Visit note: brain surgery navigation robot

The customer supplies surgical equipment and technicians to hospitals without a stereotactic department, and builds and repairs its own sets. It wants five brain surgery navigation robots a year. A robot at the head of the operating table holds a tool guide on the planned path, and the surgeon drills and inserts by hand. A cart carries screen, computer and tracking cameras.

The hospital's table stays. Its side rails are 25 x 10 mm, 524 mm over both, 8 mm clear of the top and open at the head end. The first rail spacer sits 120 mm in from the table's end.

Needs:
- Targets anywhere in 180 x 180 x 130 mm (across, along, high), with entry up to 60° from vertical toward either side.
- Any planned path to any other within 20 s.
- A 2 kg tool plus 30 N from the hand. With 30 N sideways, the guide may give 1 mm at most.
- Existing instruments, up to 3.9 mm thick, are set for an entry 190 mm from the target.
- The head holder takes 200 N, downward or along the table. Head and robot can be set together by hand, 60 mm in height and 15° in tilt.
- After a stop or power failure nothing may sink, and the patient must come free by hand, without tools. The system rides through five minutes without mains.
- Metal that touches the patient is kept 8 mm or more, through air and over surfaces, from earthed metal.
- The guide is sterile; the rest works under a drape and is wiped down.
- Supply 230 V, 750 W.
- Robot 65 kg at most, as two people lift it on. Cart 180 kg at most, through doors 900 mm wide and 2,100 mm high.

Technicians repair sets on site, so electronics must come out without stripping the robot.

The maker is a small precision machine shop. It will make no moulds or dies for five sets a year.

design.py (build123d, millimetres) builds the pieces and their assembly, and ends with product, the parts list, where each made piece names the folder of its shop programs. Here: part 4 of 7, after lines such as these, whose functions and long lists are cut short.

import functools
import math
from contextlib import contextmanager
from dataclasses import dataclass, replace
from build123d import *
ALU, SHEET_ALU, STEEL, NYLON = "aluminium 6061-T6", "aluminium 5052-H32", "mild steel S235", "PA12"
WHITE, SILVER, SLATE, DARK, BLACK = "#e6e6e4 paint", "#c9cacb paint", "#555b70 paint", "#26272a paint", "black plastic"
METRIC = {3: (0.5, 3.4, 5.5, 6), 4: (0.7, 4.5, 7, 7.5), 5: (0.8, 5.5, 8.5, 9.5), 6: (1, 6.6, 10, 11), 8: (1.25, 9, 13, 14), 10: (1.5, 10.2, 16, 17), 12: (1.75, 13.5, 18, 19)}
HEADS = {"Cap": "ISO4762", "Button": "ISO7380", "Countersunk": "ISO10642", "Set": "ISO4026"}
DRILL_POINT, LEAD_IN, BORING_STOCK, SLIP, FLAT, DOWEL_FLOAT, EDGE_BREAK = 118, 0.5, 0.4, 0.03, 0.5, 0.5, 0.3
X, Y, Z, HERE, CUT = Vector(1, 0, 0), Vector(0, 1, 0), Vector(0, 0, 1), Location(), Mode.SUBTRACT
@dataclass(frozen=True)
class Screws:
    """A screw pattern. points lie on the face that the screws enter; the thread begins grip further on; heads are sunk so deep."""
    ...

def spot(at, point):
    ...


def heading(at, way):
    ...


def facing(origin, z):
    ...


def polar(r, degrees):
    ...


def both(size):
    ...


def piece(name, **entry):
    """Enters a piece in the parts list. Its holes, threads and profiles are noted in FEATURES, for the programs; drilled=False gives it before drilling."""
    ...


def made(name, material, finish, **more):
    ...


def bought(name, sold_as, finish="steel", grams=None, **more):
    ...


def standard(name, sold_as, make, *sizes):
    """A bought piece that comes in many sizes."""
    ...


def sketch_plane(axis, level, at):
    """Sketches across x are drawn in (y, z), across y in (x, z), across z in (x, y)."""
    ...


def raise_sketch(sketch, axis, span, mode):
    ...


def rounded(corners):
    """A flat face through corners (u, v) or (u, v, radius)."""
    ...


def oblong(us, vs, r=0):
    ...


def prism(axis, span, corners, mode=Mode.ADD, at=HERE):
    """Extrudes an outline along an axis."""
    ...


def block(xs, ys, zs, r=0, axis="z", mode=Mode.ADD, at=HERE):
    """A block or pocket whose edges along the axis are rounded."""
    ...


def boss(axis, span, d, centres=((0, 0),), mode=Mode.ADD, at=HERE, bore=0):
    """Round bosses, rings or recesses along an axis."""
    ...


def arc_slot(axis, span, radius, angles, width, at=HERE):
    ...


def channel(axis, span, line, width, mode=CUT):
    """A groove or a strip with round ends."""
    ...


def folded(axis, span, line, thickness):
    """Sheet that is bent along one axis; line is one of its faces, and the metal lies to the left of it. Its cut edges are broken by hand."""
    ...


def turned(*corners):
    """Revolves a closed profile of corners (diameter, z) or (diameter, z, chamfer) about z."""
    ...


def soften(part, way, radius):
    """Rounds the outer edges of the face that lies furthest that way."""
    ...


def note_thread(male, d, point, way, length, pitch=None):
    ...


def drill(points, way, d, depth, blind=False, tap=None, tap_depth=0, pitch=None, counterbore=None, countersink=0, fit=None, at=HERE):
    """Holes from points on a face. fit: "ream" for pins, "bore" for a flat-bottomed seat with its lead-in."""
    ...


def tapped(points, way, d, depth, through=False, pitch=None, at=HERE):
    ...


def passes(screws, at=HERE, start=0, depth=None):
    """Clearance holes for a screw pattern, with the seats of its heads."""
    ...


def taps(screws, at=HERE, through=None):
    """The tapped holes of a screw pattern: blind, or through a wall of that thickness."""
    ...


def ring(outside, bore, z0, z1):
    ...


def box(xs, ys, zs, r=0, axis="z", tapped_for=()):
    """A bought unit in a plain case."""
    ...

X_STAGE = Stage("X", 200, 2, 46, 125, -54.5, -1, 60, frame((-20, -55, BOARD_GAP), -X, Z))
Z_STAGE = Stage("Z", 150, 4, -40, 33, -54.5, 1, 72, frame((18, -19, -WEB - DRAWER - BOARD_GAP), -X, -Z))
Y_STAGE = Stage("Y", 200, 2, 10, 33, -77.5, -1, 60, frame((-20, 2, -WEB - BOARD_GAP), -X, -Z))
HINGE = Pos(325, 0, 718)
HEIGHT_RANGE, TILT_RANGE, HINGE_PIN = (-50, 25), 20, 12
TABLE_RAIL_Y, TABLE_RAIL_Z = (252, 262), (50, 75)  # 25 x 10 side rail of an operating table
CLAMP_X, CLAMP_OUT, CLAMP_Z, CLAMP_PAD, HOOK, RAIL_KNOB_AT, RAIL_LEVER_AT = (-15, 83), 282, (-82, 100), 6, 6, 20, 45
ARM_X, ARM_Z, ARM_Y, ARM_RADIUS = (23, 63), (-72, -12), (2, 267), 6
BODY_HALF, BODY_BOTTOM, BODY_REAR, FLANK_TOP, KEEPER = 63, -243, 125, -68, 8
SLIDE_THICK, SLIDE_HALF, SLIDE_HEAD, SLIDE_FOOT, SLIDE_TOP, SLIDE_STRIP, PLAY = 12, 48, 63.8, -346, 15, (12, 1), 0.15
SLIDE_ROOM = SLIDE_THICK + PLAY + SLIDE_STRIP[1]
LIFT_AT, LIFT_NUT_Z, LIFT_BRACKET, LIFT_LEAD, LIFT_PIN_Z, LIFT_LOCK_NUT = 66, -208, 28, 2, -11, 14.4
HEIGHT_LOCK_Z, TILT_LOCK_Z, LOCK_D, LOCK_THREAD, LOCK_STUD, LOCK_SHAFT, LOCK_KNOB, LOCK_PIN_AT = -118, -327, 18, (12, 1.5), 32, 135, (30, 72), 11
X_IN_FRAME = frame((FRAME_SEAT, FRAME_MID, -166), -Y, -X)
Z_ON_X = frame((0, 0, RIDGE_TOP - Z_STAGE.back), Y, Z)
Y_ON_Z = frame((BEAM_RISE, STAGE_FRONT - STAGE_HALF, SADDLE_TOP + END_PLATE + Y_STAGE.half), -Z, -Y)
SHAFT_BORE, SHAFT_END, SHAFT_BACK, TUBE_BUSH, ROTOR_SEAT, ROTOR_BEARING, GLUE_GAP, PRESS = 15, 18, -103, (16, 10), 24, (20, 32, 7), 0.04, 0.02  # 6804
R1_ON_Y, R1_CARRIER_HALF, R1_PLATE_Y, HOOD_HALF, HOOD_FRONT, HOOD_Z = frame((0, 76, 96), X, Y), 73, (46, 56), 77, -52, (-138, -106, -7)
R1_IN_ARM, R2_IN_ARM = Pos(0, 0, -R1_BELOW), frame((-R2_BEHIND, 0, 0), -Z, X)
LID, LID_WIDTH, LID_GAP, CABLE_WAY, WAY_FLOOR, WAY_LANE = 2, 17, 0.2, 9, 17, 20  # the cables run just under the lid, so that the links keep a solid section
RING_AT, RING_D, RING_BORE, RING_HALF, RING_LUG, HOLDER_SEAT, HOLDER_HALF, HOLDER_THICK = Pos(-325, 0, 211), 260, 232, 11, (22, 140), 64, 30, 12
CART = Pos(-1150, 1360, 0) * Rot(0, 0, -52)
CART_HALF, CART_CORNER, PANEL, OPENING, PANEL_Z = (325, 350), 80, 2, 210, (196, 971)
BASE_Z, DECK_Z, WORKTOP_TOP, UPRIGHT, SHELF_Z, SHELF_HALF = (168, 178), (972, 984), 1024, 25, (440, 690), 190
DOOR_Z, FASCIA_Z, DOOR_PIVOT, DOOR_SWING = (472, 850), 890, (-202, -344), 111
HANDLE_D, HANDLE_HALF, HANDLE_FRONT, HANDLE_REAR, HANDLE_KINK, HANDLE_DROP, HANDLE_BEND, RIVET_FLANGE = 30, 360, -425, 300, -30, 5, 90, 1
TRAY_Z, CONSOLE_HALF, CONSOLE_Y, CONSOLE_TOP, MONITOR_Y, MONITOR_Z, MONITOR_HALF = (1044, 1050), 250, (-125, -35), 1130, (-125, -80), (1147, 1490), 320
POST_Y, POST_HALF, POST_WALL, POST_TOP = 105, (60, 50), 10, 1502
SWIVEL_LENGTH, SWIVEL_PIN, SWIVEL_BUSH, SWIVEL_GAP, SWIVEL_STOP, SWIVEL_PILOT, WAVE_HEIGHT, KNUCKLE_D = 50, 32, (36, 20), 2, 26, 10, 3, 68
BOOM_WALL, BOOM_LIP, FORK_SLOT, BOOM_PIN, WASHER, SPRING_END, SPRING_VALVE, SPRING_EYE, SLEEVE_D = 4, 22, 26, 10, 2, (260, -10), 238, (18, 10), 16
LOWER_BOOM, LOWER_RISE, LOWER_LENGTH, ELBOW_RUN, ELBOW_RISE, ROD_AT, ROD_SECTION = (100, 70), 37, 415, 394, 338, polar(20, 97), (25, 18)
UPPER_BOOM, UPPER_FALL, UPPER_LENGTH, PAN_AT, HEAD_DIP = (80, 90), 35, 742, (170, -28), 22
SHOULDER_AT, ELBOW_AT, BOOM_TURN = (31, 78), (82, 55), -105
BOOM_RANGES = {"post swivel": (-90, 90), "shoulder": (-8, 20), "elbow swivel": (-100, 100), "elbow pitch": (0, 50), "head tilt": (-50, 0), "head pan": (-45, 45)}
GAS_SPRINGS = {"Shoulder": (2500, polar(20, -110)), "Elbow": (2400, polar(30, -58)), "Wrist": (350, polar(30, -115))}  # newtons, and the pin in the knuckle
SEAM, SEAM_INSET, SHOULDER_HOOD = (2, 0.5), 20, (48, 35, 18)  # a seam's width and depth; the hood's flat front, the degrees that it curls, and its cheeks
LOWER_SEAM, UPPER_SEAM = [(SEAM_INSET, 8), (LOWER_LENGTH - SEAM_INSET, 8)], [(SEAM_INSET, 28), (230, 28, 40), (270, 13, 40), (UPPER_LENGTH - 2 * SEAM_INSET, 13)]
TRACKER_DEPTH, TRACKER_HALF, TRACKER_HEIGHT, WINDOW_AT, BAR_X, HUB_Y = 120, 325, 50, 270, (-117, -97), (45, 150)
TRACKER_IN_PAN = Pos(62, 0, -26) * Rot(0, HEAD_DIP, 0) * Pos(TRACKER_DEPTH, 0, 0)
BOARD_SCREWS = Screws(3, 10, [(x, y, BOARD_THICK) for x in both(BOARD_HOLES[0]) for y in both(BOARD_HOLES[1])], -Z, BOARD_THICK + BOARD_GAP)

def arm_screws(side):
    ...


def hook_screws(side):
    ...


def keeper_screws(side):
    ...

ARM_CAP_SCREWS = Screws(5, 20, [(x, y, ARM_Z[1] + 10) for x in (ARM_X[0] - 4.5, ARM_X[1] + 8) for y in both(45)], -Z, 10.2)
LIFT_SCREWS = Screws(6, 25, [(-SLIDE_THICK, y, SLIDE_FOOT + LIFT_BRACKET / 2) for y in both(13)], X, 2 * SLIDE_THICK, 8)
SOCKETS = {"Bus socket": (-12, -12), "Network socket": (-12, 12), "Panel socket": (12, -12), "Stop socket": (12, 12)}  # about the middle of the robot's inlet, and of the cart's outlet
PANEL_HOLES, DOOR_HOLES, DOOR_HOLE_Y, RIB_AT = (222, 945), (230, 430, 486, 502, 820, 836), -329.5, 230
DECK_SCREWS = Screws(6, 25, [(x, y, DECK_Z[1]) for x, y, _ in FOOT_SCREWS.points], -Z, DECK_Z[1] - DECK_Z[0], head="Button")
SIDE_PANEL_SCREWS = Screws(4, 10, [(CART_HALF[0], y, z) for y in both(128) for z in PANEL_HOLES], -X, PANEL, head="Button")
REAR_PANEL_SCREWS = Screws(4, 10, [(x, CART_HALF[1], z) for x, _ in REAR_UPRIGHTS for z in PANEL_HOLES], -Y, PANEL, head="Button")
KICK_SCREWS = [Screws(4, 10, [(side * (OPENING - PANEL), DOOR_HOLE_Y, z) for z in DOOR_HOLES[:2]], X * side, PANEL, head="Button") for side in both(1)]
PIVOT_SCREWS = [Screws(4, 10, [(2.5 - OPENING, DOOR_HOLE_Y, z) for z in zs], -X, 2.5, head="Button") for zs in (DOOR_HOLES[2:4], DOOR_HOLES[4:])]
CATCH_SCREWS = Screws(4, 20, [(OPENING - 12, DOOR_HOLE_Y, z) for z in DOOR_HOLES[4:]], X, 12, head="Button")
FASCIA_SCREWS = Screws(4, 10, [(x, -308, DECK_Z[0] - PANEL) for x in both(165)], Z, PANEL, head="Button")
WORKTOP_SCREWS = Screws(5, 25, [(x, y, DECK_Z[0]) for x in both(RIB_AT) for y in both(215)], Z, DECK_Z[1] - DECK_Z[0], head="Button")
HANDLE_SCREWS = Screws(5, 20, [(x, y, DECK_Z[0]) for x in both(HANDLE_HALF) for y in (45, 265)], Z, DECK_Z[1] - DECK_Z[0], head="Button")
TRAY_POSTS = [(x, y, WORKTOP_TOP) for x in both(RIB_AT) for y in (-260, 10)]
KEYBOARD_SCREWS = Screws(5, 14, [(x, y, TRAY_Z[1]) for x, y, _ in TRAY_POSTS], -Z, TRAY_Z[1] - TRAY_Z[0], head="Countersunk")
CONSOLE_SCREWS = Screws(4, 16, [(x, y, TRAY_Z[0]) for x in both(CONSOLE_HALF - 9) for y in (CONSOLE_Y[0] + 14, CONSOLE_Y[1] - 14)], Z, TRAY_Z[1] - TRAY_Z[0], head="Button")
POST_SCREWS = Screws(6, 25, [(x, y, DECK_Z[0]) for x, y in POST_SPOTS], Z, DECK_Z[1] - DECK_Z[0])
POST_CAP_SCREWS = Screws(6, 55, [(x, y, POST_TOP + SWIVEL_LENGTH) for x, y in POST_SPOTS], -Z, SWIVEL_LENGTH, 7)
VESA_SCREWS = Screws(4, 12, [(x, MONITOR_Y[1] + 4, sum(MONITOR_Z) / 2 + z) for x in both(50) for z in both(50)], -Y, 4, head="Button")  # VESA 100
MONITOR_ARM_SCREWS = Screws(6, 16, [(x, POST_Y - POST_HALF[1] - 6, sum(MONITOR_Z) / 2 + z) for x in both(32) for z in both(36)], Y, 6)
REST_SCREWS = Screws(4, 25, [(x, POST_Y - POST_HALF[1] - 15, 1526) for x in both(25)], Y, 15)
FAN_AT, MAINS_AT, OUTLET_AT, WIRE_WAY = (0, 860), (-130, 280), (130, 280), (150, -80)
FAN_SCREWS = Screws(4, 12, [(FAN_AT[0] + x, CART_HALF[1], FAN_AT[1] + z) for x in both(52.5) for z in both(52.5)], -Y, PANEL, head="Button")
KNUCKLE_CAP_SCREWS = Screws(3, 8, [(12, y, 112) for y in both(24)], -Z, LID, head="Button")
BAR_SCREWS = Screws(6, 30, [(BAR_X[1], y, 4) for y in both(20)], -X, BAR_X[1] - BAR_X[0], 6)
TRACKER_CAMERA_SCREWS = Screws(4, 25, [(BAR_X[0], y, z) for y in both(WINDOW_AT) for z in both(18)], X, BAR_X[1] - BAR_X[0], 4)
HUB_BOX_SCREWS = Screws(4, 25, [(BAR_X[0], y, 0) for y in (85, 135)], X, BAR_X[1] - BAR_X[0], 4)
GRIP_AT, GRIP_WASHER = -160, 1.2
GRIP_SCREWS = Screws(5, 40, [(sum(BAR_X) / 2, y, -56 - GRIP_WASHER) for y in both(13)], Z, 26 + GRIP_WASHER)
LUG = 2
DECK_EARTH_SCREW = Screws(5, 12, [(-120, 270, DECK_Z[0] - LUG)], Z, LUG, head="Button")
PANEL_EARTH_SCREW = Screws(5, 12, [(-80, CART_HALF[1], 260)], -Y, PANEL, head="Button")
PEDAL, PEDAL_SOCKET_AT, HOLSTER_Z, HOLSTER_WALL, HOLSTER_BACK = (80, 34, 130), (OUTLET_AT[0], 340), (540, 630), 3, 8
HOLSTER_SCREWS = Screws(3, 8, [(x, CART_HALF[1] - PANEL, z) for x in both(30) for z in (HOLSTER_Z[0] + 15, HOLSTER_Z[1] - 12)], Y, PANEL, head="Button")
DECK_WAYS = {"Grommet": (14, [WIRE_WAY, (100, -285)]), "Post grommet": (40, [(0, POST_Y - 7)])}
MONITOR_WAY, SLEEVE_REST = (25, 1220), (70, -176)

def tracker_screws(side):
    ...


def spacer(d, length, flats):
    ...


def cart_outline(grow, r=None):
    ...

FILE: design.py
@made("Deck", ALU, WHITE)
def make_deck():  # carries the boom's post, and on its tabs the handle
    with BuildPart() as part:
        prism("z", DECK_Z, cart_outline(0))
        for x, y, _ in HANDLE_SCREWS.points:
            block(sorted((x - math.copysign(60, x), x + math.copysign(11, x))), (y - 25, y + 25), DECK_Z, 6)
        for d, spots in DECK_WAYS.values():
            boss("z", DECK_Z, d, spots, CUT)
        for screws in (DECK_SCREWS, WORKTOP_SCREWS, HANDLE_SCREWS, POST_SCREWS):
            passes(screws)
        for screws in (FASCIA_SCREWS, DECK_EARTH_SCREW):
            taps(screws, through=DECK_Z[1] - DECK_Z[0])
    return part.part


def grommet(d):
    with BuildPart() as part:
        turned((d - 3, -12), (d + 0.4, -12, 0.8), (d + 0.4, 0), (d + 5, 0), (d + 5, 2, 0.8), (d - 3, 2, 0.5))
    return part.part


@bought("Grommet", "rubber grommet for a 14 mm hole", "black rubber", material="rubber")
def make_grommet():
    return grommet(DECK_WAYS["Grommet"][0])


@bought("Post grommet", "rubber grommet for a 40 mm hole", "black rubber", material="rubber")
def make_post_grommet():
    return grommet(DECK_WAYS["Post grommet"][0])


@bought("Monitor grommet", "rubber grommet for a 25 mm hole", "black rubber", material="rubber")
def make_monitor_grommet():
    return grommet(MONITOR_WAY[0])


@bought("Earth lug", "ring lug M5 with toothed lock washer, tinned copper", "tin")
def make_earth_lug():
    with BuildPart() as part:
        boss("z", (0, LUG), 10)
        block((0, 16), both(2.5), (0, LUG))
        boss("z", (0, LUG), 5.3, mode=CUT)
    return part.part


@made("Side panel", SHEET_ALU, WHITE)
def make_side_panel():
    x, y = CART_HALF
    with BuildPart() as part:
        folded("z", PANEL_Z, [(OPENING + 2, -y), (x, -y, CART_CORNER), (x, y, CART_CORNER), (234, y)], PANEL)
        passes(SIDE_PANEL_SCREWS)
    return part.part


@made("Rear panel", SHEET_ALU, WHITE)
def make_rear_panel():
    ys = (CART_HALF[1] - PANEL, CART_HALF[1])
    with BuildPart() as part:
        block(both(232), ys, PANEL_Z, 3, "y")
        for z in (-36, -18, 0, 18, 36):
            block(both(42), ys, (FAN_AT[1] + z - 5, FAN_AT[1] + z + 5), 4.5, "y", CUT)
            block(both(70), ys, (380 + z - 4, 380 + z + 4), 3.5, "y", CUT)
        block((MAINS_AT[0] - 14, MAINS_AT[0] + 14), ys, (MAINS_AT[1] - 24, MAINS_AT[1] + 24), 2, "y", CUT)  # IEC 60320 C14 module
        drill([(OUTLET_AT[0] + x, ys[1], OUTLET_AT[1] + z) for x, z in SOCKETS.values()], -Y, 14.2, PANEL)
        drill([(PEDAL_SOCKET_AT[0], ys[1], PEDAL_SOCKET_AT[1])], -Y, 14.2, PANEL)
        passes(HOLSTER_SCREWS)
        passes(REAR_PANEL_SCREWS)
        passes(PANEL_EARTH_SCREW)
        passes(FAN_SCREWS)
    return part.part


@made("Pedal holster", NYLON, WHITE)
def make_pedal_holster():  # on the rear panel
    half, back = PEDAL[0] / 2 + 1, CART_HALF[1] + HOLSTER_BACK
    with BuildPart() as part:
        block(both(half + HOLSTER_WALL), (CART_HALF[1], back + PEDAL[1] + 2 + HOLSTER_WALL), HOLSTER_Z, 6)
        block(both(half), (back, back + PEDAL[1] + 2), (HOLSTER_Z[0] + HOLSTER_WALL, HOLSTER_Z[1]), 3, mode=CUT)
        boss("y", (CART_HALF[1], CART_HALF[1] + 6.5), 4, [p[::2] for p in HOLSTER_SCREWS.points], CUT)  # for heat-set inserts
    return part.part


@bought("Foot switch", "medical foot switch 24 V, two normally open contacts, IPX8, with 4 m lead and plug", "#d8a020 plastic", 450)
def make_foot_switch():  # the arm moves only while the surgeon holds it down; it is drawn stowed and in one piece
    (wide, high, long), back, foot = PEDAL, CART_HALF[1] + HOLSTER_BACK + 1, HOLSTER_Z[0] + HOLSTER_WALL
    with BuildPart() as part:
        prism("x", both(wide / 2), [(back, foot, 2), (back + 14, foot, 4), (back + high, foot + 70, 20), (back + high, foot + long, 8), (back, foot + long, 2)])
    return part.part


@bought("Pedal plug", "push-pull plug, key D, 4 poles", "chrome", 14)
def make_pedal_plug():
    with BuildPart() as part:
        turned((0, -6), (10.9, -6, 0.5), (10.9, 3), (14, 3), (14, 28, 1), (8, 38), (0, 38))
    return part.part


@bought("Fan", "fan 24 V 3 W, 120 x 25", BLACK, 150)
def make_fan():
    face = CART_HALF[1] - PANEL
    with BuildPart() as part:
        block(both(60), (face - 25, face), (FAN_AT[1] - 60, FAN_AT[1] + 60), 6, "y")
        boss("y", (face - 25, face), 114, [FAN_AT], CUT, bore=44)
        for blade in range(7):
            prism("y", (face - 20, face - 5), [(FAN_AT[0] + u, FAN_AT[1] + v) for u, v in (polar(r, blade * 360 / 7 + a) for r, a in ((20, 0), (58, 14), (58, 30), (20, 30)))])
        taps(FAN_SCREWS, through=25)
    return part.part


@bought("Mains inlet", "IEC C14 inlet 250 V 10 A with switch, filter and two fuses, snap-in", BLACK, 70)
def make_mains_inlet():
    with BuildPart() as part:
        block(both(13.9), (-45, 0), both(23.9), 2, "y")
        block(both(16), (0, 3), both(26), 3, "y")
        block(both(14.5), (-6, -PANEL), both(8))
        block(both(12), (-14, 3), (-20, -3), 3, "y", CUT)
    return part.part


@made("Kick panel", SHEET_ALU, WHITE)
def make_kick_panel():
    front = -CART_HALF[1]
    with BuildPart() as part:
        folded("z", (PANEL_Z[0], DOOR_Z[0] - 4), [(-OPENING, front + 32), (-OPENING, front, 2 * PANEL), (OPENING, front, 2 * PANEL), (OPENING, front + 32)], PANEL)
        for screws in KICK_SCREWS:
            passes(screws)
    return part.part


@made("Fascia", SHEET_ALU, WHITE)
def make_fascia():
    front = -CART_HALF[1]
    with BuildPart() as part:
        folded("x", both(OPENING - 1), [(front + 50, DECK_Z[0]), (front, DECK_Z[0], 2 * PANEL), (front, FASCIA_Z, 2 * PANEL), (front + 32, FASCIA_Z, PANEL), (front + 32, DOOR_Z[1] - 5)], PANEL)
        passes(FASCIA_SCREWS)
    return part.part


@made("Door", "ABS", WHITE)
def make_door():
    with BuildPart() as part:
        block(both(OPENING - 3), (-CART_HALF[1], 12 - CART_HALF[1]), DOOR_Z, 3, "y")
        boss("y", (10 - CART_HALF[1], 12 - CART_HALF[1]), 16 + GLUE_GAP, [(OPENING - 13, sum(DOOR_HOLES[4:]) / 2)], CUT)
        for z, way in zip(DOOR_Z, (Z, -Z)):
            drill([(*DOOR_PIVOT, z)], way, 5.1, 14, True)
    return part.part


def door_pivot(z, up, screws):
    with BuildPart() as part:
        block((-OPENING, DOOR_PIVOT[0] + 6), (DOOR_PIVOT[1] - 5, -323), sorted((z - up * 0.1, z - up * 3)))
        block((-OPENING, 2.5 - OPENING), (-336, -323), sorted((z - up * 3, z + up * 38)))
        boss("z", sorted((z - up, z + up * 12)), 5, [DOOR_PIVOT])
        passes(screws)
    return part.part


@bought("Lower pivot", "concealed pivot hinge with 5 mm pin, lower, stainless", "stainless steel")
def make_lower_pivot():
    return door_pivot(DOOR_Z[0], 1, PIVOT_SCREWS[0])


@bought("Upper pivot", "concealed pivot hinge with 5 mm pin, upper, stainless", "stainless steel")
def make_upper_pivot():
    return door_pivot(DOOR_Z[1], -1, PIVOT_SCREWS[1])


@bought("Door catch", "magnetic catch 40 N", "white plastic", 15)
def make_door_catch():
    with BuildPart() as part:
        block((OPENING - 12, OPENING), (12 - CART_HALF[1], -323), (DOOR_HOLES[4] - 8, DOOR_HOLES[5] + 8))
        passes(CATCH_SCREWS)
    return part.part


@bought("Catch plate", "steel counter plate 16 x 2 for a magnetic catch", "zinc steel")
def make_catch_plate():
    return ring(16, 0, 0, 2)


@made("Worktop", "ABS", "#2c3038 paint")
def make_worktop():
    floor = DECK_Z[1]
    with BuildPart() as part:
        prism("z", (floor, WORKTOP_TOP), cart_outline(1))
        soften(part, Z, 12)
        for xs, ys in ((both(RIB_AT - 22), both(CART_HALF[1] - 18)), ((RIB_AT + 15, CART_HALF[0] - 14), both(270)), ((14 - CART_HALF[0], -RIB_AT - 15), both(270))):
            block(xs, ys, (floor, WORKTOP_TOP - 9), 14, mode=CUT)
        boss("z", (floor, floor + 5), 22, DECK_SCREWS.points, CUT)
        block(both(122), (-399, -325), (floor, floor + 12), 11, mode=CUT)
        block(both(POST_HALF[0] + 1), (POST_Y - POST_HALF[1] - 1, POST_Y + POST_HALF[1] + 1), (floor, WORKTOP_TOP), 11, mode=CUT)
        drill([(*WIRE_WAY, WORKTOP_TOP)], -Z, 14, 9)
        tapped(TRAY_POSTS, -Z, 5, 12)
        taps(WORKTOP_SCREWS)
    return part.part


@bought("Worktop lamp", "blue LED light bar 24 V 4 W, 240 mm, self-adhesive", "#7fb0ff plastic", 45)
def make_worktop_lamp():
    return box(both(120), (-CART_HALF[1] - 1, -CART_HALF[1] + 11), (DECK_Z[1], DECK_Z[1] + 11.5))


def handle_line():
    level = DECK_Z[1] + RIVET_FLANGE + HANDLE_D / 2
    low = level - (HANDLE_KINK - HANDLE_FRONT) * math.tan(math.radians(HANDLE_DROP))
    right = [(HANDLE_HALF, HANDLE_REAR, level), (HANDLE_HALF, HANDLE_KINK, level), (HANDLE_HALF, HANDLE_FRONT, low)]
    return [Vector(p) for p in right + [(-x, y, z) for x, y, z in right[::-1]]]


def bends(points, radii):
    """For each corner of a line in space: where its bend begins, its middle, where it ends, and the ways in and out."""
    for before, corner, after, radius in zip(points, points[1:], points[2:], radii):
        into, out = (corner - before).normalized(), (after - corner).normalized()
        half = math.radians(into.get_angle(out) / 2)
        yield corner - into * radius * math.tan(half), corner + (out - into).normalized() * radius * (1 / math.cos(half) - 1), corner + out * radius * math.tan(half), into, out


def bent_path(line, radius):
    edges, last = [], line[0]
    for start, middle, end, _, _ in bends(line, [radius] * len(line)):
        edges += [Edge.make_line(last, start), Edge.make_three_point_arc(start, middle, end)]
        last = end
    return Wire([*edges, Edge.make_line(last, line[-1])])


@made("Handle", "aluminium 6061-T4", WHITE)
def make_handle():
    line = handle_line()
    with BuildPart() as part:
        with BuildSketch(Plane(line[0], z_dir=-Y)):
            Circle(HANDLE_D / 2)
            Circle(HANDLE_D / 2 - 3, mode=CUT)
        sweep(path=bent_path(line, HANDLE_BEND))
        drill([(x, y, DECK_Z[1] + RIVET_FLANGE) for x, y, _ in HANDLE_SCREWS.points], Z, 7, 5)
    return part.part


@bought("Rivet nut", "blind rivet nut M5 x 12, flat head, steel", "zinc steel")
def make_rivet_nut():
    with BuildPart() as part:
        turned((0, 0), (10, 0), (10, RIVET_FLANGE), (7, RIVET_FLANGE), (7, 12, 0.3), (0, 12))
        tapped([(0, 0, 0)], Z, 5, 12, True)
    return part.part


@bought("Handle plug", "ribbed tube plug 30 x 3", "white plastic", material="TPE")
def make_handle_plug():
    with BuildPart() as part:
        turned((0, -14), (HANDLE_D - 5.5, -14, 1), (HANDLE_D - 5.5, 0), (HANDLE_D, 0), (HANDLE_D, 6, 4), (0, 6))
    return part.part


@made("Keyboard tray", SHEET_ALU, SILVER)
def make_keyboard_tray():
    with BuildPart() as part:
        block(both(295), (-335, 48), TRAY_Z, 30)
        drill([(*WIRE_WAY, TRAY_Z[1])], -Z, 14, TRAY_Z[1] - TRAY_Z[0])
        passes(KEYBOARD_SCREWS)
        passes(CONSOLE_SCREWS)
    return part.part


@bought("Tray post", "hexagon spacer M5 x 20, male and female", "stainless steel")
def make_tray_post():
    return spacer(5, TRAY_Z[0] - WORKTOP_TOP, 10)


CONSOLE_FRONT = {"Power button": (-84, 1100, 22), "Key switch": (73, 1100, 16), "Data socket": (-208, 1110, 12)}
CONSOLE_DIMPLES = [(-168, 1092), (-144, 1106)]
STOP_AT, CONSOLE_END, CONSOLE_WALL = (-80, 1088), 18, 6  # on the console's left end, in reach from the front


@made("Console", "ABS", SILVER)
def make_console():
    with BuildPart() as part:
        block(both(CONSOLE_HALF), CONSOLE_Y, (TRAY_Z[1], CONSOLE_TOP), 12)
        soften(part, Z, 6)
        block(both(CONSOLE_HALF - CONSOLE_END), (CONSOLE_Y[0] + CONSOLE_WALL, CONSOLE_Y[1] - CONSOLE_WALL), (TRAY_Z[1], CONSOLE_TOP - 7), 13, mode=CUT)
        block((CONSOLE_WALL - CONSOLE_HALF, 0), [STOP_AT[0] + y for y in both(24)], (TRAY_Z[1], CONSOLE_TOP - 7), 10.5, mode=CUT)  # thins the wall for the stop button
        for x, z, d in CONSOLE_FRONT.values():
            drill([(x, CONSOLE_Y[0], z)], Y, d + 0.2, CONSOLE_WALL)
        drill([(x, CONSOLE_Y[0], z) for x, z in CONSOLE_DIMPLES], Y, 6, 2, True)
        drill([(-CONSOLE_HALF, *STOP_AT)], X, 22.2, CONSOLE_WALL)
        taps(CONSOLE_SCREWS)
    return part.part


def panel_part(d, bezel, proud):
    """A switch or socket with a threaded barrel."""
    with BuildPart() as part:
        turned((0, -28), (d, -28, 0.5), (d, 0), (bezel, 0), (bezel, proud, 1), (0, proud))
        note_thread(True, d, (0, 0, -1), -Z, 27, 1)
    return part.part


@bought("Power button", "flush push button 22 mm, 24 V", "white plastic", 25)
def make_power_button():
    return panel_part(22, 34, 2)


@bought("Key switch", "brake release key switch 16 mm, 24 V 3 A, spring return", BLACK, 25)
def make_key_switch():
    barrel = panel_part(16, 19, 2)
    with BuildPart() as part:
        add(barrel)
        block(both(17), both(6), (0, 4), 4)
        block(both(5), both(1.2), (1, 4), mode=CUT)
    return part.part


@bought("Data socket", "USB panel socket 12 mm", BLACK, 10)
def make_data_socket():
    return panel_part(12, 20, 2)


@bought("Stop button", "emergency stop button 22 mm, two normally closed contacts, 24 V 6 A", "#c0281e plastic", 60)
def make_stop_button():
    with BuildPart() as part:
        turned((0, -30), (20, -30, 0.5), (20, -12), (22, -12, 0.5), (22, 0), (29, 0), (29, 8), (18, 8), (18, 16), (40, 16), (40, 28, 5), (0, 28))
        note_thread(True, 22, (0, 0, -1), -Z, 11, 1)
    return part.part


@made("Post", ALU, SILVER)
def make_post():
    with BuildPart() as part:
        for inset, r, mode in ((0, 11, Mode.ADD), (POST_WALL, 1, CUT)):
            block(both(POST_HALF[0] - inset), [POST_Y + y for y in both(POST_HALF[1] - inset)], (DECK_Z[1], POST_TOP), r, mode=mode)
        drill([(0, POST_Y - POST_HALF[1], MONITOR_WAY[1])], Y, MONITOR_WAY[0], POST_WALL)  # monitor leads
        taps(POST_SCREWS)
        taps(POST_CAP_SCREWS)
        taps(MONITOR_ARM_SCREWS, through=POST_WALL)
    return part.part


@bought("Monitor", "medical monitor 27 inch, 24 V 45 W, VESA 100", "#141416 plastic", 6500)
def make_monitor():
    with BuildPart() as part:
        block(both(MONITOR_HALF), (MONITOR_Y[0], MONITOR_Y[0] + 18), MONITOR_Z, 5, "y")
        block(both(36), (MONITOR_Y[0], MONITOR_Y[0] + 18), (MONITOR_Z[0] - 9, MONITOR_Z[0] + 9), 8, "y")  # its control pod
        block(both(MONITOR_HALF - 90), (MONITOR_Y[0] + 18, MONITOR_Y[1]), (MONITOR_Z[0] + 35, MONITOR_Z[1] - 35), 25, "y")
        block(both(MONITOR_HALF - 12), (MONITOR_Y[0], MONITOR_Y[0] + 1.5), (MONITOR_Z[0] + 14, MONITOR_Z[1] - 12), mode=CUT)
        taps(VESA_SCREWS)
    return part.part


@bought("Monitor arm", "fixed monitor arm 135 mm, VESA 100", SILVER, 800)
def make_monitor_arm():
    middle, post = sum(MONITOR_Z) / 2, POST_Y - POST_HALF[1]
    with BuildPart() as part:
        block(both(58), (MONITOR_Y[1], MONITOR_Y[1] + 4), (middle - 58, middle + 58), 8, "y")
        block(both(42), (post - 6, post), (middle - 46, middle + 46), 8, "y")
        block(both(18), (MONITOR_Y[1], post), (middle - 24, middle + 24), 8, "y")
        passes(VESA_SCREWS)
        passes(MONITOR_ARM_SCREWS)
    return part.part


# ================================================================ BOOM
POST_SWIVEL = Pos(0, POST_Y, POST_TOP + SWIVEL_LENGTH) * Rot(0, 0, 90)
LOWER_IN_SHOULDER = Pos(SHOULDER_AT[0], 0, SHOULDER_AT[1]) * Rot(0, -LOWER_RISE, 0)
ELBOW_IN_LOWER = Rot(0, LOWER_RISE, 0) * Pos(ELBOW_RUN, 0, ELBOW_RISE)
UPPER_IN_ELBOW = Pos(ELBOW_AT[0], 0, ELBOW_AT[1]) * Rot(0, UPPER_FALL, 0)
NECK_IN_UPPER = Pos(UPPER_LENGTH, 0, 0) * Rot(0, -UPPER_FALL, 0)
PAN_IN_NECK, UPSIDE_DOWN = Pos(PAN_AT[0], 0, PAN_AT[1]), Rot(180, 0, 0)
LEVEL_AT, WRIST_AT, PIN_SEAT = Pos(LOWER_LENGTH, 0, 0), Pos(UPPER_LENGTH, 0, 0), BOOM_PIN + GLUE_GAP


def swivel_seat(at):
    drill([(0, 0, 0)], -Z, SWIVEL_BUSH[0], SWIVEL_LENGTH + 0.5, fit="bore", at=at)
    drill([(-SWIVEL_STOP, 0, 0)], -Z, PIN_SEAT, 25, True, fit="ream", at=at)


def swivel_foot(joint, depth, at=HERE):
    """The pilot and thread for the hollow pin, and the groove that ends the swing."""
    low, high = BOOM_RANGES[joint]
    arc_slot("z", (SWIVEL_GAP, SWIVEL_GAP + 7), SWIVEL_STOP, (180 - high, 180 - low), BOOM_PIN + 0.1, at)
    drill([(0, 0, SWIVEL_GAP)], Z, SWIVEL_PIN, SWIVEL_PILOT, fit="bore", at=at)
    tapped([(0, 0, SWIVEL_GAP + SWIVEL_PILOT)], Z, 24, depth - SWIVEL_PILOT, True, 1.5, at)


def blended(face, radius):
    """The face with its sharp inside corners rounded."""
    covered = lambda v: sum(face.is_inside(Vector(v) + Vector(polar(0.2, a))) for a in range(5, 360, 10))
    return face.fillet_2d(radius, [v for v in face.vertices() if covered(v) > 20])


def wedge_tips(tube, pivot, mouth, reach):
    lip = math.degrees(math.atan2(tube[1] / 2 - BOOM_WALL, BOOM_LIP))
    return [tuple(Vector(pivot) + Vector(polar(r, angle)))[:2] for r, angle in zip(reach, (max(mouth) - lip, min(mouth) + lip))]


def fork(tube, pivot, mouth, reach, root, body, radius):
    """A knuckle's side profile: a round head that turns inside the tube, and a wedge that stops the tube's lips. mouth: the angles between which the tube's end looks."""
    half, (first, second) = tube[0] / 2 - BOOM_WALL - WASHER, wedge_tips(tube, pivot, mouth, reach)
    with BuildSketch() as outline:
        add(rounded(body))
        add(rounded([pivot, first, *root, second]))
        with Locations(pivot):
            Circle(tube[1] / 2 - BOOM_WALL - 1.5)
    with BuildSketch(sketch_plane("y", -half, HERE)) as sketch:
        add(blended(outline.face(), radius))
    raise_sketch(sketch, "y", both(half), Mode.ADD)
    return half


def fork_holes(link, half, *pins):
    """The pivot, and the pins of gas spring and level rod, in the frame of the link as it stands."""
    drill([(0, half, 0)], -Y, 10.1, 2 * half, at=link)
    drill([(x, half, z) for x, z in pins], -Y, PIN_SEAT, 2 * half, fit="ream", at=link)


@made("Post cap", ALU, SILVER)
def make_post_cap():
    with BuildPart() as part:
        block(both(POST_HALF[0] + 2), [POST_Y + y for y in both(POST_HALF[1])], (POST_TOP, POST_TOP + SWIVEL_LENGTH), 6)
        swivel_seat(POST_SWIVEL)
        passes(POST_CAP_SCREWS)
        taps(REST_SCREWS)
    return part.part


REST_FACE, REST_HALF, REST_EAR, REST_TOP, PAD = [(8, 1594), (26, 1542)], UPPER_BOOM[0] / 2 + 1, 8, 1626, 3
REST_SEAT = [tuple(Vector(REST_FACE[0]) + Vector(polar(36, UPPER_FALL)))[:2], REST_FACE[0]]


@made("Boom rest", NYLON, WHITE)
def make_boom_rest():  # folded over the post, with the shoulder 7 degrees down, the upper link lies on its seat between its ears for transport
    front = POST_Y - POST_HALF[1]
    with BuildPart() as part:
        prism("x", both(REST_HALF + REST_EAR), [(front, 1516), (front, 1550), (front - 10, 1550), (front - 10, 1596, 8), *REST_SEAT, REST_FACE[1], (front - 15, 1536), (front - 15, 1516, 3)])
        for side in both(1):
            block(sorted(side * x for x in (REST_HALF, REST_HALF + REST_EAR)), (14, 36), (1580, REST_TOP), 9, "x")
        passes(REST_SCREWS)
    return part.part


@bought("Rest pad", "self-adhesive rubber pad 86 x 50 x 3", "black rubber", material="rubber")
def make_rest_pad():
    return box(both(43), both(25), (0, PAD), 4)


@bought("Seat pad", "self-adhesive rubber pad 76 x 32 x 3", "black rubber", material="rubber")
def make_seat_pad():
    return box(both(38), both(16), (0, PAD), 4)


@made("Swivel pin", "alloy steel 42CrMo4", "zinc steel")
def make_swivel_pin():  # hollow for the tracker's cable; its full diameter reaches into the knuckle and takes the bending, and a pin spanner screws it home with thread locker
    head, journal, neck = -SWIVEL_LENGTH - WAVE_HEIGHT, SWIVEL_PIN - 0.04, SWIVEL_GAP + SWIVEL_PILOT
    with BuildPart() as part:
        turned((14, head - 6, 1), (46, head - 6, 0.5), (46, head), (journal, head), (journal, neck, 0.5), (21.7, neck), (21.7, neck + 3), (24, neck + 3), (24, 29.5, 1), (14, 29.5, 1))
        note_thread(True, 24, (0, 0, neck + 3), Z, 26.5 - neck, 1.5)
        drill([(x, 0, head - 6) for x in both(12)], Z, 4, 5, True)
    return part.part


@bought("Swivel bush", "wrapped PTFE-bronze plain bush 32 x 36 x 20", "bronze")
def make_swivel_bush():
    return ring(SWIVEL_BUSH[0] + 3 * PRESS, SWIVEL_PIN + 0.04, -SWIVEL_BUSH[1], 0)


@bought("Swivel washer", "fibre thrust washer 32 x 66 x 2 with a dowel hole", "#6b4a2f plastic", material="phenolic laminate")
def make_swivel_washer():
    with BuildPart() as part:
        boss("z", (0, SWIVEL_GAP), KNUCKLE_D - 2, bore=SWIVEL_PIN + 0.4)
        boss("z", (0, SWIVEL_GAP), BOOM_PIN + 0.4, [(-SWIVEL_STOP, 0)], CUT)
    return part.part


@bought("Wave washer", "wave spring washer 33 x 45, 6 free height, 500 N at 3", "spring steel")
def make_wave_washer():
    return ring(45, SWIVEL_PIN + 1, -SWIVEL_LENGTH - WAVE_HEIGHT, -SWIVEL_LENGTH)


@bought("Friction washer", "fibre friction washer 10 x 56 x 2", "#6b4a2f plastic", material="phenolic laminate")
def make_friction_washer():
    return ring(56, 10.4, 0, WASHER)


SHOULDER_FORK, SHOULDER_TOE = (LOWER_BOOM, SHOULDER_AT, [180 + LOWER_RISE + a for a in BOOM_RANGES["shoulder"]], (48, 54)), (-40, 30)
HOOD_SLOPE = (Vector(wedge_tips(*SHOULDER_FORK)[0]) - Vector(SHOULDER_TOE)).normalized()  # the hood lies on the shoulder's sloping front, and curls round its pivot
HOOD_RADIUS = HOOD_SLOPE.cross(Vector(SHOULDER_TOE) - Vector(SHOULDER_AT)).Z
HOOD_IN_SHOULDER = Pos(SHOULDER_AT[0], 0, SHOULDER_AT[1]) * Rot(0, -X.get_angle(HOOD_SLOPE), 0)
SHOULDER_HOOD_SCREWS = Screws(3, 8, [(10 - SHOULDER_HOOD[0], y, HOOD_RADIUS + LID) for y in both(28)], -Z, LID, head="Button")

@made("Shoulder", ALU, WHITE)
def make_shoulder():
    with BuildPart() as part:
        half = fork(*SHOULDER_FORK, [SHOULDER_TOE], oblong(both(40), (SWIVEL_GAP, 30)), 8.5)
        block(both(99), both(FORK_SLOT / 2), (30, 199), mode=CUT)
        fork_holes(LOWER_IN_SHOULDER, half, GAS_SPRINGS["Shoulder"][1], ROD_AT)
        swivel_foot("post swivel", 30 - SWIVEL_GAP)
        taps(SHOULDER_HOOD_SCREWS, HOOD_IN_SHOULDER)
    return part.part


@made("Shoulder hood", NYLON, WHITE)
def make_shoulder_hood():  # keeps fingers out of the gap between the tube's lip and its stop
    (length, sweep_angle, cheek), half, outer = SHOULDER_HOOD, LOWER_BOOM[0] / 2 + 0.7, HOOD_RADIUS + LID
    with BuildPart() as part:
        for width, radius, mode in ((half + LID, outer, Mode.ADD), (half, HOOD_RADIUS, CUT)):
            boss("y", both(width), 2 * radius, mode=mode)
            block((-length, 0), both(width), (0, radius), mode=mode)
        prism("y", both(99), [(-length, 99), (-length, outer - cheek, 6), (*polar(outer - cheek, 90 - sweep_angle), 6), polar(99, 90 - sweep_angle)], Mode.INTERSECT)
        passes(SHOULDER_HOOD_SCREWS)
    return part.part


def boom_tube(tube, length, seam, spring_ends, access=()):
    half = tube[0] / 2
    with BuildPart() as part:
        block((-BOOM_LIP, length + BOOM_LIP), both(half), both(tube[1] / 2), BOOM_WALL + 2, "x")
        block((-99, 999), both(half - BOOM_WALL), both(tube[1] / 2 - BOOM_WALL), 2, "x", CUT)
        chamfer(part.faces().filter_by(Axis.X).edges(), EDGE_BREAK)  # the sawn ends are broken by hand
        for side in both(1):
            channel("y", sorted(side * y for y in (half - SEAM[1], half)), seam, SEAM[0])
            drill([(x, side * half, 0) for x in (0, length)], Y * -side, 10.1, BOOM_WALL)
            drill([(x, side * half, SPRING_END[1]) for x in spring_ends], Y * -side, SLEEVE_D + GLUE_GAP, BOOM_WALL, fit="ream")
        for x, z in access:
            drill([(x, half, z)], -Y, BOOM_PIN + 1, BOOM_WALL)  # ways for the level rod's pin and to the gas springs' valves
    return part.part


@made("Lower boom", ALU, WHITE)
def make_lower_boom():
    return boom_tube(LOWER_BOOM, LOWER_LENGTH, LOWER_SEAM, [SPRING_END[0]], [(LOWER_LENGTH + ROD_AT[0], ROD_AT[1]), (SPRING_VALVE, SPRING_END[1])])


@made("Upper boom", ALU, WHITE)
def make_upper_boom():
    return boom_tube(UPPER_BOOM, UPPER_LENGTH, UPPER_SEAM, [SPRING_END[0], UPPER_LENGTH - SPRING_END[0]], [(x, SPRING_END[1]) for x in (SPRING_VALVE, UPPER_LENGTH - SPRING_VALVE)])


@made("Level rod", ALU, "aluminium")
def make_level_rod():  # makes the lower boom a parallelogram, so that the elbow stays upright and one spring balances every reach
    with BuildPart() as part:
        block((-12, LOWER_LENGTH + 12), both(ROD_SECTION[0] / 2), both(ROD_SECTION[1] / 2))
        drill([(x, ROD_SECTION[0] / 2, 0) for x in (0, LOWER_LENGTH)], -Y, PIN_SEAT, ROD_SECTION[0], fit="ream")
    return part.part


@made("Elbow block", ALU, WHITE)
def make_elbow_block():  # its fork lies in the lower boom
    link = ELBOW_IN_LOWER.inverse() * LEVEL_AT
    with BuildPart() as part:
        half = fork(LOWER_BOOM, tuple(link.position)[::2], [LOWER_RISE + a for a in BOOM_RANGES["shoulder"]], (90, 48), [(36, -76), (36, -9), (-40, 0)], oblong((-40, 36), (-60, 0)), 10.5)
        block(both(25), both(25), (-199, -SWIVEL_LENGTH), 12, mode=CUT)
        block((-199, 0), both(FORK_SLOT / 2), (-199, -SWIVEL_LENGTH), mode=CUT)
        swivel_seat(Rot(0, 0, BOOM_TURN))
        fork_holes(link, half, ROD_AT)
    return part.part


@made("Elbow", ALU, SILVER)
def make_elbow():
    with BuildPart() as part:
        half = fork(UPPER_BOOM, ELBOW_AT, [180 - UPPER_FALL + a for a in BOOM_RANGES["elbow pitch"]], (72, 60), [], oblong(both(KNUCKLE_D / 2), (SWIVEL_GAP, 110)), 6.5)
        prism("z", (0, 199), [(-half, -half, half - 1), (199, -half), (199, half), (-half, half, half - 1)], Mode.INTERSECT)
        block((-FORK_SLOT / 2, 199), both(FORK_SLOT / 2), (30, 199), 12, mode=CUT)
        block((KNUCKLE_D / 2, 199), both(FORK_SLOT / 2), (0, 199), 12, mode=CUT)
        fork_holes(UPPER_IN_ELBOW, half, GAS_SPRINGS["Elbow"][1])
        swivel_foot("elbow swivel", 30 - SWIVEL_GAP)
        taps(KNUCKLE_CAP_SCREWS)
    return part.part


@made("Elbow cap", SHEET_ALU, SILVER)
def make_elbow_cap():
    half = KNUCKLE_D / 2
    with BuildPart() as part:
        prism("z", (110, 110 + LID), [(-half, -half, half - 1), (half, -half, 2), (half, half, 2), (-half, half, half - 1)])
        passes(KNUCKLE_CAP_SCREWS)
    return part.part


@made("Neck", ALU, WHITE)
def make_neck():
    end, top = PAN_AT[0] + KNUCKLE_D / 2, PAN_AT[1] + SWIVEL_LENGTH
    with BuildPart() as part:
        half = fork(UPPER_BOOM, (0, 0), [-UPPER_FALL - a for a in BOOM_RANGES["head tilt"]], (52, 52), [(80, PAN_AT[1]), (80, top)], oblong((60, end), (PAN_AT[1], top)), 6.5)
        prism("z", both(99), [(-99, -half), (end, -half, half - 1), (end, half, half - 1), (-99, half)], Mode.INTERSECT)
        block((-99, 108), both(FORK_SLOT / 2), both(99), 12, mode=CUT)
        fork_holes(NECK_IN_UPPER.inverse() * WRIST_AT, half, (-GAS_SPRINGS["Wrist"][1][0], GAS_SPRINGS["Wrist"][1][1]))
        swivel_seat(PAN_IN_NECK * UPSIDE_DOWN)
    return part.part


@made("Pan bracket", ALU, WHITE)
def make_pan_bracket():
    half, seat = KNUCKLE_D / 2, spot(TRACKER_IN_PAN, (BAR_X[0], 0, 0))
    face = lambda z: (seat.X + (z - seat.Z) * math.tan(math.radians(HEAD_DIP)), z)
    with BuildPart() as part:
        prism("y", both(half), [(-half, -44), face(-44), face(-SWIVEL_GAP), (-half, -SWIVEL_GAP)])
        prism("z", both(99), [(-half, -half, half - 1), (199, -half), (199, half), (-half, half, half - 1)], Mode.INTERSECT)
        swivel_foot("head pan", 44 - SWIVEL_GAP, UPSIDE_DOWN)
        taps(BAR_SCREWS, TRACKER_IN_PAN)
    return part.part


def gas_spring(pin):
    length, (eye, wide) = math.dist(pin, SPRING_END), SPRING_EYE
    with BuildPart() as part:
        turned((0, 7), (wide, 7), (wide, 14), (14, 14), (14, 90), (28, 90, 1), (28, length - 14, 2), (wide, length - 14), (wide, length - 7), (0, length - 7))
        boss("y", both(wide / 2 + 0.5), eye, [(0, 0), (0, length)], bore=BOOM_PIN + 0.1)
    return part.part


for joint_name, (newtons, spring_pin) in GAS_SPRINGS.items():
    bought(f"{joint_name} gas spring", f"gas spring 14/28 with filling valve, 60 mm stroke, {newtons} N, eyes 10", "blackened steel", 420)(functools.partial(gas_spring, spring_pin))


@bought("Long sleeve", "steel spacer 10 x 16 x 44", "zinc steel")
def make_long_sleeve():  # goes in through the tube's wall, carries the gas spring's pin and keeps its eye in the middle
    return ring(SLEEVE_D, PIN_SEAT, 0, 44)


@bought("Short sleeve", "steel spacer 10 x 16 x 34", "zinc steel")
def make_short_sleeve():
    return ring(SLEEVE_D, PIN_SEAT, 0, 34)


@bought("Wrist knob", "round knob 56 mm, M10 thread", SILVER, 70)
def make_wrist_knob():
    with BuildPart() as part:
        turned((0, 0), (56, 0, 2), (56, 24, 6), (0, 24))
        tapped([(0, 0, 0)], Z, 10, 15)
    return part.part


@made("Optical bar", ALU, DARK)
def make_optical_bar():
    with BuildPart() as part:
        block(BAR_X, both(TRACKER_HALF - 27), both(30))
        drill([(BAR_X[0], 60, 0)], X, 10, BAR_X[1] - BAR_X[0])
        for screws in (BAR_SCREWS, TRACKER_CAMERA_SCREWS, HUB_BOX_SCREWS):
            passes(screws)
        for screws in (tracker_screws(-1), tracker_screws(1), GRIP_SCREWS):
            taps(screws)
    return part.part


@bought("Tracker camera", "infrared tracking camera 12 V 4 W with lens", BLACK, 260)
def make_tracker_camera():
    with BuildPart() as part:
        block((BAR_X[1], -55), both(25), both(25), 4, "x")
        boss("x", (-55, -14), 40)
        taps(replace(TRACKER_CAMERA_SCREWS, points=TRACKER_CAMERA_SCREWS.points[2:]), Pos(0, -WINDOW_AT, 0))
    return part.part


@bought("Tracker hub", "camera hub fed by power over Ethernet, 48 V", "#70747a paint", 140)
def make_tracker_hub():
    return box((BAR_X[1], -62), HUB_Y, both(26), 3, "x", [HUB_BOX_SCREWS])


def tracker_body(side, inset):
    rows = [(0.2, -9, 50), (60, -9, 50), (90, -9, 42), (185, -7, 43), (215, 0, TRACKER_HEIGHT), (TRACKER_HALF - 6 - inset, 0, TRACKER_HEIGHT)]
    with BuildPart() as body:
        for y, front, top, trim in [(*row, inset) for row in rows] + [(TRACKER_HALF - inset, 0, TRACKER_HEIGHT, inset + 5)]:
            with BuildSketch(sketch_plane("y", side * y, HERE)):
                add(rounded(oblong((trim - TRACKER_DEPTH, front - trim), (trim - (TRACKER_HEIGHT if y > 200 else 42), top - trim), 10 - inset)))
        loft(ruled=True)
    return body.part


def tracker_shell(side):
    outside, inside, window = tracker_body(side, 0), tracker_body(side, 3), side * (WINDOW_AT - 1)
    with BuildPart() as part:
        add(outside)
        add(inside, mode=CUT)
        block((-1.6, 0), (window - 46.2, window + 46.2), both(39.2), 6, "x", CUT)
        block((-5, 0), (window - 40, window + 40), both(34), 6, "x", CUT)
        block((-10.2, 0), both(5), (-8, 22), 4.5, "x", CUT)
        block((-199, BAR_X[0] + 1), both(KNUCKLE_D / 2 + 0.5), (-21, 29), mode=CUT)
        block((-199, BAR_X[1] + 0.5), both(22.5), (-99, -30), mode=CUT)
        if side > 0:
            drill([(-TRACKER_DEPTH, 60, 0)], X, 10, 3)
        passes(tracker_screws(side))
    return part.part


@made("Left tracker shell", NYLON, WHITE)
def make_left_tracker_shell():
    return tracker_shell(1)


@made("Right tracker shell", NYLON, WHITE)
def make_right_tracker_shell():
    return tracker_shell(-1)


@bought("Tracker window", "infrared pass filter glass 92 x 78 x 1.6", "#0c0c0e plastic", material="glass")
def make_tracker_window():
    return box((-1.6, 0), both(46), both(39), 6, "x")


@made("Grip", NYLON, SILVER)
def make_grip():
    stem = grip_body()
    with BuildPart() as part:
        add(Pos(GRIP_AT, 0, 0) * stem)
        block((GRIP_AT - 18, BAR_X[1]), both(22), (-56, -44), 8)
        block(BAR_X, both(22), (-44, -30), 8)
        prism("y", both(7), [(GRIP_AT + u, v, r) for u, v, r in ((38, -50, 0), (48, -50, 0), (48, -200, 6), (38, -200, 2))])
        passes(GRIP_SCREWS, start=GRIP_WASHER)
    return part.part


def grip_body():
    with BuildPart() as body:
        turned((0, -50), (36, -50), (36, -185), (46, -195), (46, -218, 8), (0, -218))
    return body.part


# ================================================================ STANDARD FASTENERS
def screw(head, d, length):
    across = METRIC[d][2]
    top = {"Cap": [(d, 0), (across, 0), (across, d, d / 12)], "Button": [(d, 0), (1.9 * d, 0), (1.9 * d, 0.1 * d), (1.5 * d, 0.38 * d), (0.9 * d, 0.55 * d)],
           "Countersunk": [(d, -0.62 * d), (2.24 * d, 0)], "Set": [(d, 0)]}[head]
    crown = top[-1][1]
    with BuildPart() as part:
        turned((0, -length), (d, -length, d / 10), *top, (0, crown))
        with BuildSketch(Plane.XY.offset(crown)):
            RegularPolygon(d * {"Cap": 0.4, "Set": 0.25}.get(head, 0.31), 6, major_radius=False)
        extrude(amount=-0.4 * d, mode=CUT)
    return part.part


def make_screw(head, d, length):
    return standard(f"{head} screw M{d}x{length}", f"{HEADS[head]} M{d}x{length}", screw, head, d, length)


def dowel(d, length):
    with BuildPart() as part:
        turned((0, 0), (d, 0, d / 10), (d, length, d / 10), (0, length))
        if d >= 10:
            tapped([(0, 0, length)], -Z, 6, 10)
    return part.part


def make_dowel(d, length):
    return standard(f"Dowel {d}x{length}", f"ISO2338 {d}x{length}" if d < 10 else f"hardened dowel pin ISO 8735, {d} x {length}, with an M6 thread to pull it", dowel, d, length)


def nut(d, flats, height, pitch=None, collar=0):
    with BuildPart() as part:
        with BuildSketch():
            RegularPolygon(flats / 2, 6, major_radius=False)
        extrude(amount=height)
        if collar:
            boss("z", (height, height + collar), flats - 1)
        boss("z", (0, height + collar), d, mode=CUT)
        if pitch:
            note_thread(False, d, (0, 0, 0), Z, height, pitch)
    return part.part


def make_panel_nut(d):
    return standard(f"Panel nut M{d}", f"panel nut M{d}x1, nickel-plated brass", nut, d, d + 3, 3, 1)


@bought("Bearing nut", "self-locking bearing nut M8x1, 13 x 5")
def make_bearing_nut():
    return nut(8, 13, 5, 1)


@piece("Caster nut", bought="ISO7040 M12")
def make_caster_nut():
    return nut(12, 18, 10.8, collar=3.6)


@piece("Lift lock nut", bought="ISO7040 M12")
def make_lift_lock_nut():
    return nut(12, 18, 10.8, collar=LIFT_LOCK_NUT - 10.8)


@bought("Grip washer", "large washer ISO 7093, 5.3 x 15 x 1.2", "stainless steel")
def make_grip_washer():
    return ring(15, 5.3, -GRIP_WASHER, 0)


@piece("Pivot nut", bought="ISO7040 M10")
def make_pivot_nut():
    return nut(10, 16, 8.4, collar=3)


@piece("Earth nut", bought="ISO4032 M5")
def make_earth_nut():
    return nut(5, 8, 4.7)


@piece("Insert", bought="INSERT M3x6")
def make_insert():
    return ring(4, 3, -6, 0)


# ================================================================ ASSEMBLY
PLACES, BODIES, JOINS, JOINTS, STOPS, LOOPS, COUPLES, SPRINGS, BENDS, DRIVES, STEPS = {}, {"floor": []}, [], [], [], [], [], [], [], [], [[]]


def listed(vector):
    return [round(v, 4) + 0.0 for v in Vector(vector)]


def copy(body, name, at, joined=None, to=None):
    """Places one copy on a body, and gives its name."""
    PLACES.setdefault(name, []).append(at)
    BODIES.setdefault(body, []).append(last(name))
    if joined:
        JOINS.append([last(name), to, joined])
    return last(name)


def last(name):
    return f"{name}-{len(PLACES[name])}"


def fit(way, travel, *copies):
    """One step of the assembly: the copies come from that way."""
    STEPS[-1].append({"put": list(copies), "from": listed(way), "travel": travel})
    return copies[0]


def begin(*copies):
    STEPS[-1].append({"put": list(copies)})
    return copies[0]


def fit_along(moves, *copies):
    STEPS[-1].append({"put": list(copies), "path": [listed(move) for move in moves]})
    return copies[0]


@contextmanager
def group(name, way, travel):
    """What is built aside first, and then comes from that way."""
    STEPS.append([])
    yield
    steps = STEPS.pop()
    STEPS[-1].append({"group": name, "steps": steps})
    fit(way, travel, "@" + name)


def screw_in(body, at, *patterns, clear=2, then=()):
    for s in (screws.seen(at) for screws in patterns):
        make_screw(s.head, s.d, s.length)
        copies, travel = [copy(body, s.name, facing(p + s.way * s.sunk, -s.way)) for p in s.points], s.length + s.sunk + clear
        first = fit_along([s.way * -travel, *then], *copies) if then else fit(-s.way, travel, *copies)
    return first


def pin_in(body, d, length, at, into, way, travel=None):
    """Small pins are pressed in; the hardened ones slip in with retaining compound, and can be pulled when warm."""
    make_dowel(d, length)
    return fit(heading(at, way), travel or length + 2, copy(body, f"Dowel {d}x{length}", at, "press" if d < 10 else "glue", into))


def dowel_in(body, at, dowels, into):
    d, length, way = dowels.d, dowels.length, dowels.way
    make_dowel(d, length)
    fit(heading(at, way), length, *[copy(body, f"Dowel {d}x{length}", at * facing(Vector(p) - way * length / 2, way), "press", into) for p in dowels.points])


def panel_mount(body, name, d, at, wall):
    make_panel_nut(d)
    fit(heading(at, Z), 40, copy(body, name, at))
    fit(heading(at, -Z), 32, copy(body, f"Panel nut M{d}", at * Pos(0, 0, -wall - 3)))


def mount_board(body, at):
    fit(heading(at, Z), 75, *[copy(body, "Board spacer", at * Pos(x, y, 0)) for x, y, _ in BOARD_SCREWS.points])
    fit(heading(at, Z), 75, copy(body, "Drive board", at))
    screw_in(body, at, BOARD_SCREWS)


def joint(name, kind, on, moves, at, axis, **more):
    JOINTS.append({"name": name, "type": kind, "on": on, "moves": moves, "at": listed(at.position), "axis": listed(heading(at, axis)), **more})


def stops(name, limits, moving, *fixed):
    STOPS.extend({"joint": name, "at": limit, "between": [moving, fixed[k % len(fixed)]]} for k, limit in enumerate(limits))


def turned_about(x):
    return Pos(2 * x, 0, 0) * Rot(0, 0, 180)


# ---------------------------------------------------------------- Where the links stand
def carriage_at(s, at):
    return at * Pos(s.pose, 0, 0)


X_AT = HINGE * X_IN_FRAME
Z_AT = carriage_at(X_STAGE, X_AT) * Z_ON_X
Y_AT = carriage_at(Z_STAGE, Z_AT) * Y_ON_Z
R1_AT = carriage_at(Y_STAGE, Y_AT) * R1_ON_Y
ARM = R1_AT * R1_IN_ARM.inverse()
R2_AT, RING = ARM * R2_IN_ARM, HINGE * RING_AT
SHOULDER = CART * POST_SWIVEL
LOWER = SHOULDER * LOWER_IN_SHOULDER
ELBOW = LOWER * ELBOW_IN_LOWER * Rot(0, 0, BOOM_TURN)
UPPER = ELBOW * UPPER_IN_ELBOW
NECK = UPPER * NECK_IN_UPPER
PAN = NECK * PAN_IN_NECK
TRACKER = PAN * TRACKER_IN_PAN


# ---------------------------------------------------------------- Table and support
def assemble_support():
    rail_y, rail_z = sum(TABLE_RAIL_Y) / 2, sum(TABLE_RAIL_Z) / 2
    begin(copy("floor", "Table base", HERE), copy("floor", "Table top", HERE), copy("floor", "Table rail", Pos(0, -rail_y, 0)),
          copy("floor", "Table rail", Pos(0, rail_y, 2 * (HINGE.position.Z + rail_z)) * Rot(180, 0, 0)))
    with group("support", -X, 260):
        body = begin(copy("floor", "Crossbody", HINGE))
        lift_nut = fit_along([Z * 32, X * 90], copy("floor", "Lift nut", HINGE * Pos(LIFT_AT, 0, LIFT_NUT_Z), "glue", body))
        strip = lambda x, side, on: copy("floor", "Slide strip", HINGE * Pos(x, side * (SLIDE_HALF - SLIDE_STRIP[0] / 2 - 0.5), 0), "glue", on)
        fit(-X, 40, *[strip(SLIDE_THICK + PLAY, side, body) for side in both(1)])
        slide = fit(-X, 40, copy("slide", "Height slide", HINGE))
        for side, at in ((1, HERE), (-1, Pos(0, 0, BODY_BOTTOM + FLANK_TOP) * Rot(180, 0, 0))):
            with group(f"keeper {'far' if side > 0 else 'near'}", -X, 20):
                fit(X, 10, strip(-SLIDE_ROOM, side, begin(copy("floor", "Slide keeper", HINGE * at))))
        screw_in("floor", HINGE, keeper_screws(-1), keeper_screws(1))
        foot = HINGE * Pos(LIFT_AT, 0, SLIDE_FOOT)
        lift_screw = fit(-Z, 110, copy("lift screw", "Lift screw", foot))
        fit(-Z, 75, copy("lift screw", "Thrust washer", foot * Pos(0, 0, LIFT_BRACKET + 1.8)))
        fit(-Z, 90, copy("slide", "Lift bracket", HINGE))
        screw_in("slide", HINGE, LIFT_SCREWS)
        fit(-Z, 45, copy("lift screw", "Thrust washer", foot))
        fit(-Z, 45, copy("lift screw", "Lift lock nut", foot * facing((0, 0, -1.5), -Z)))
        hand_knob("lift screw", foot * Pos(0, 0, -LIFT_LOCK_NUT))
        fit(Z, 70, copy("floor", "Side arm", HINGE), copy("floor", "Side arm", HINGE * turned_about(sum(ARM_X) / 2)))
        fit(Z, 30, copy("floor", "Arm cap", HINGE))
        screw_in("floor", HINGE, ARM_CAP_SCREWS)
        for side, name in ((-1, "Near clamp"), (1, "Far clamp")):
            with group(name.lower(), Y * side, 30):
                begin(copy("floor", name, HINGE))
                fit(Y * -side, 20, copy("floor", "Hook plate", HINGE * (HERE if side > 0 else turned_about(sum(CLAMP_X) / 2))))
                screw_in("floor", HINGE, hook_screws(side))
                fit(Z, 30, *[copy("floor", part, HINGE * Pos(RAIL_LEVER_AT, side * rail_y, TABLE_RAIL_Z[1])) for part in ("Rail lever screw", "Rail lever")])
            screw_in("floor", HINGE, arm_screws(side))
    for side in both(1):
        fit(Y * side, 30, copy("floor", "Rail knob", HINGE * facing((RAIL_KNOB_AT, side * TABLE_RAIL_Y[1], rail_z), Y * side)))
    joint("height", "slide", "floor", "slide", HINGE, Z, range=list(HEIGHT_RANGE), holds_by=[lock("floor", lock_at(HEIGHT_LOCK_Z), True), slide])
    stops("height", HEIGHT_RANGE, slide, body)
    joint("lift screw", "hinge", "slide", "lift screw", foot, Z)
    COUPLES.append({"follows": "lift screw", "drive": "height", "ratio": 360 / LIFT_LEAD, "between": [lift_screw, lift_nut], "unit": True})


def hand_knob(body, at):
    knob = fit(heading(at, -Z), 30, copy(body, "Lift knob", at))
    pin_in(body, 4, 20, at * facing((-10, 0, LIFT_PIN_Z), X), knob, Z, 30)
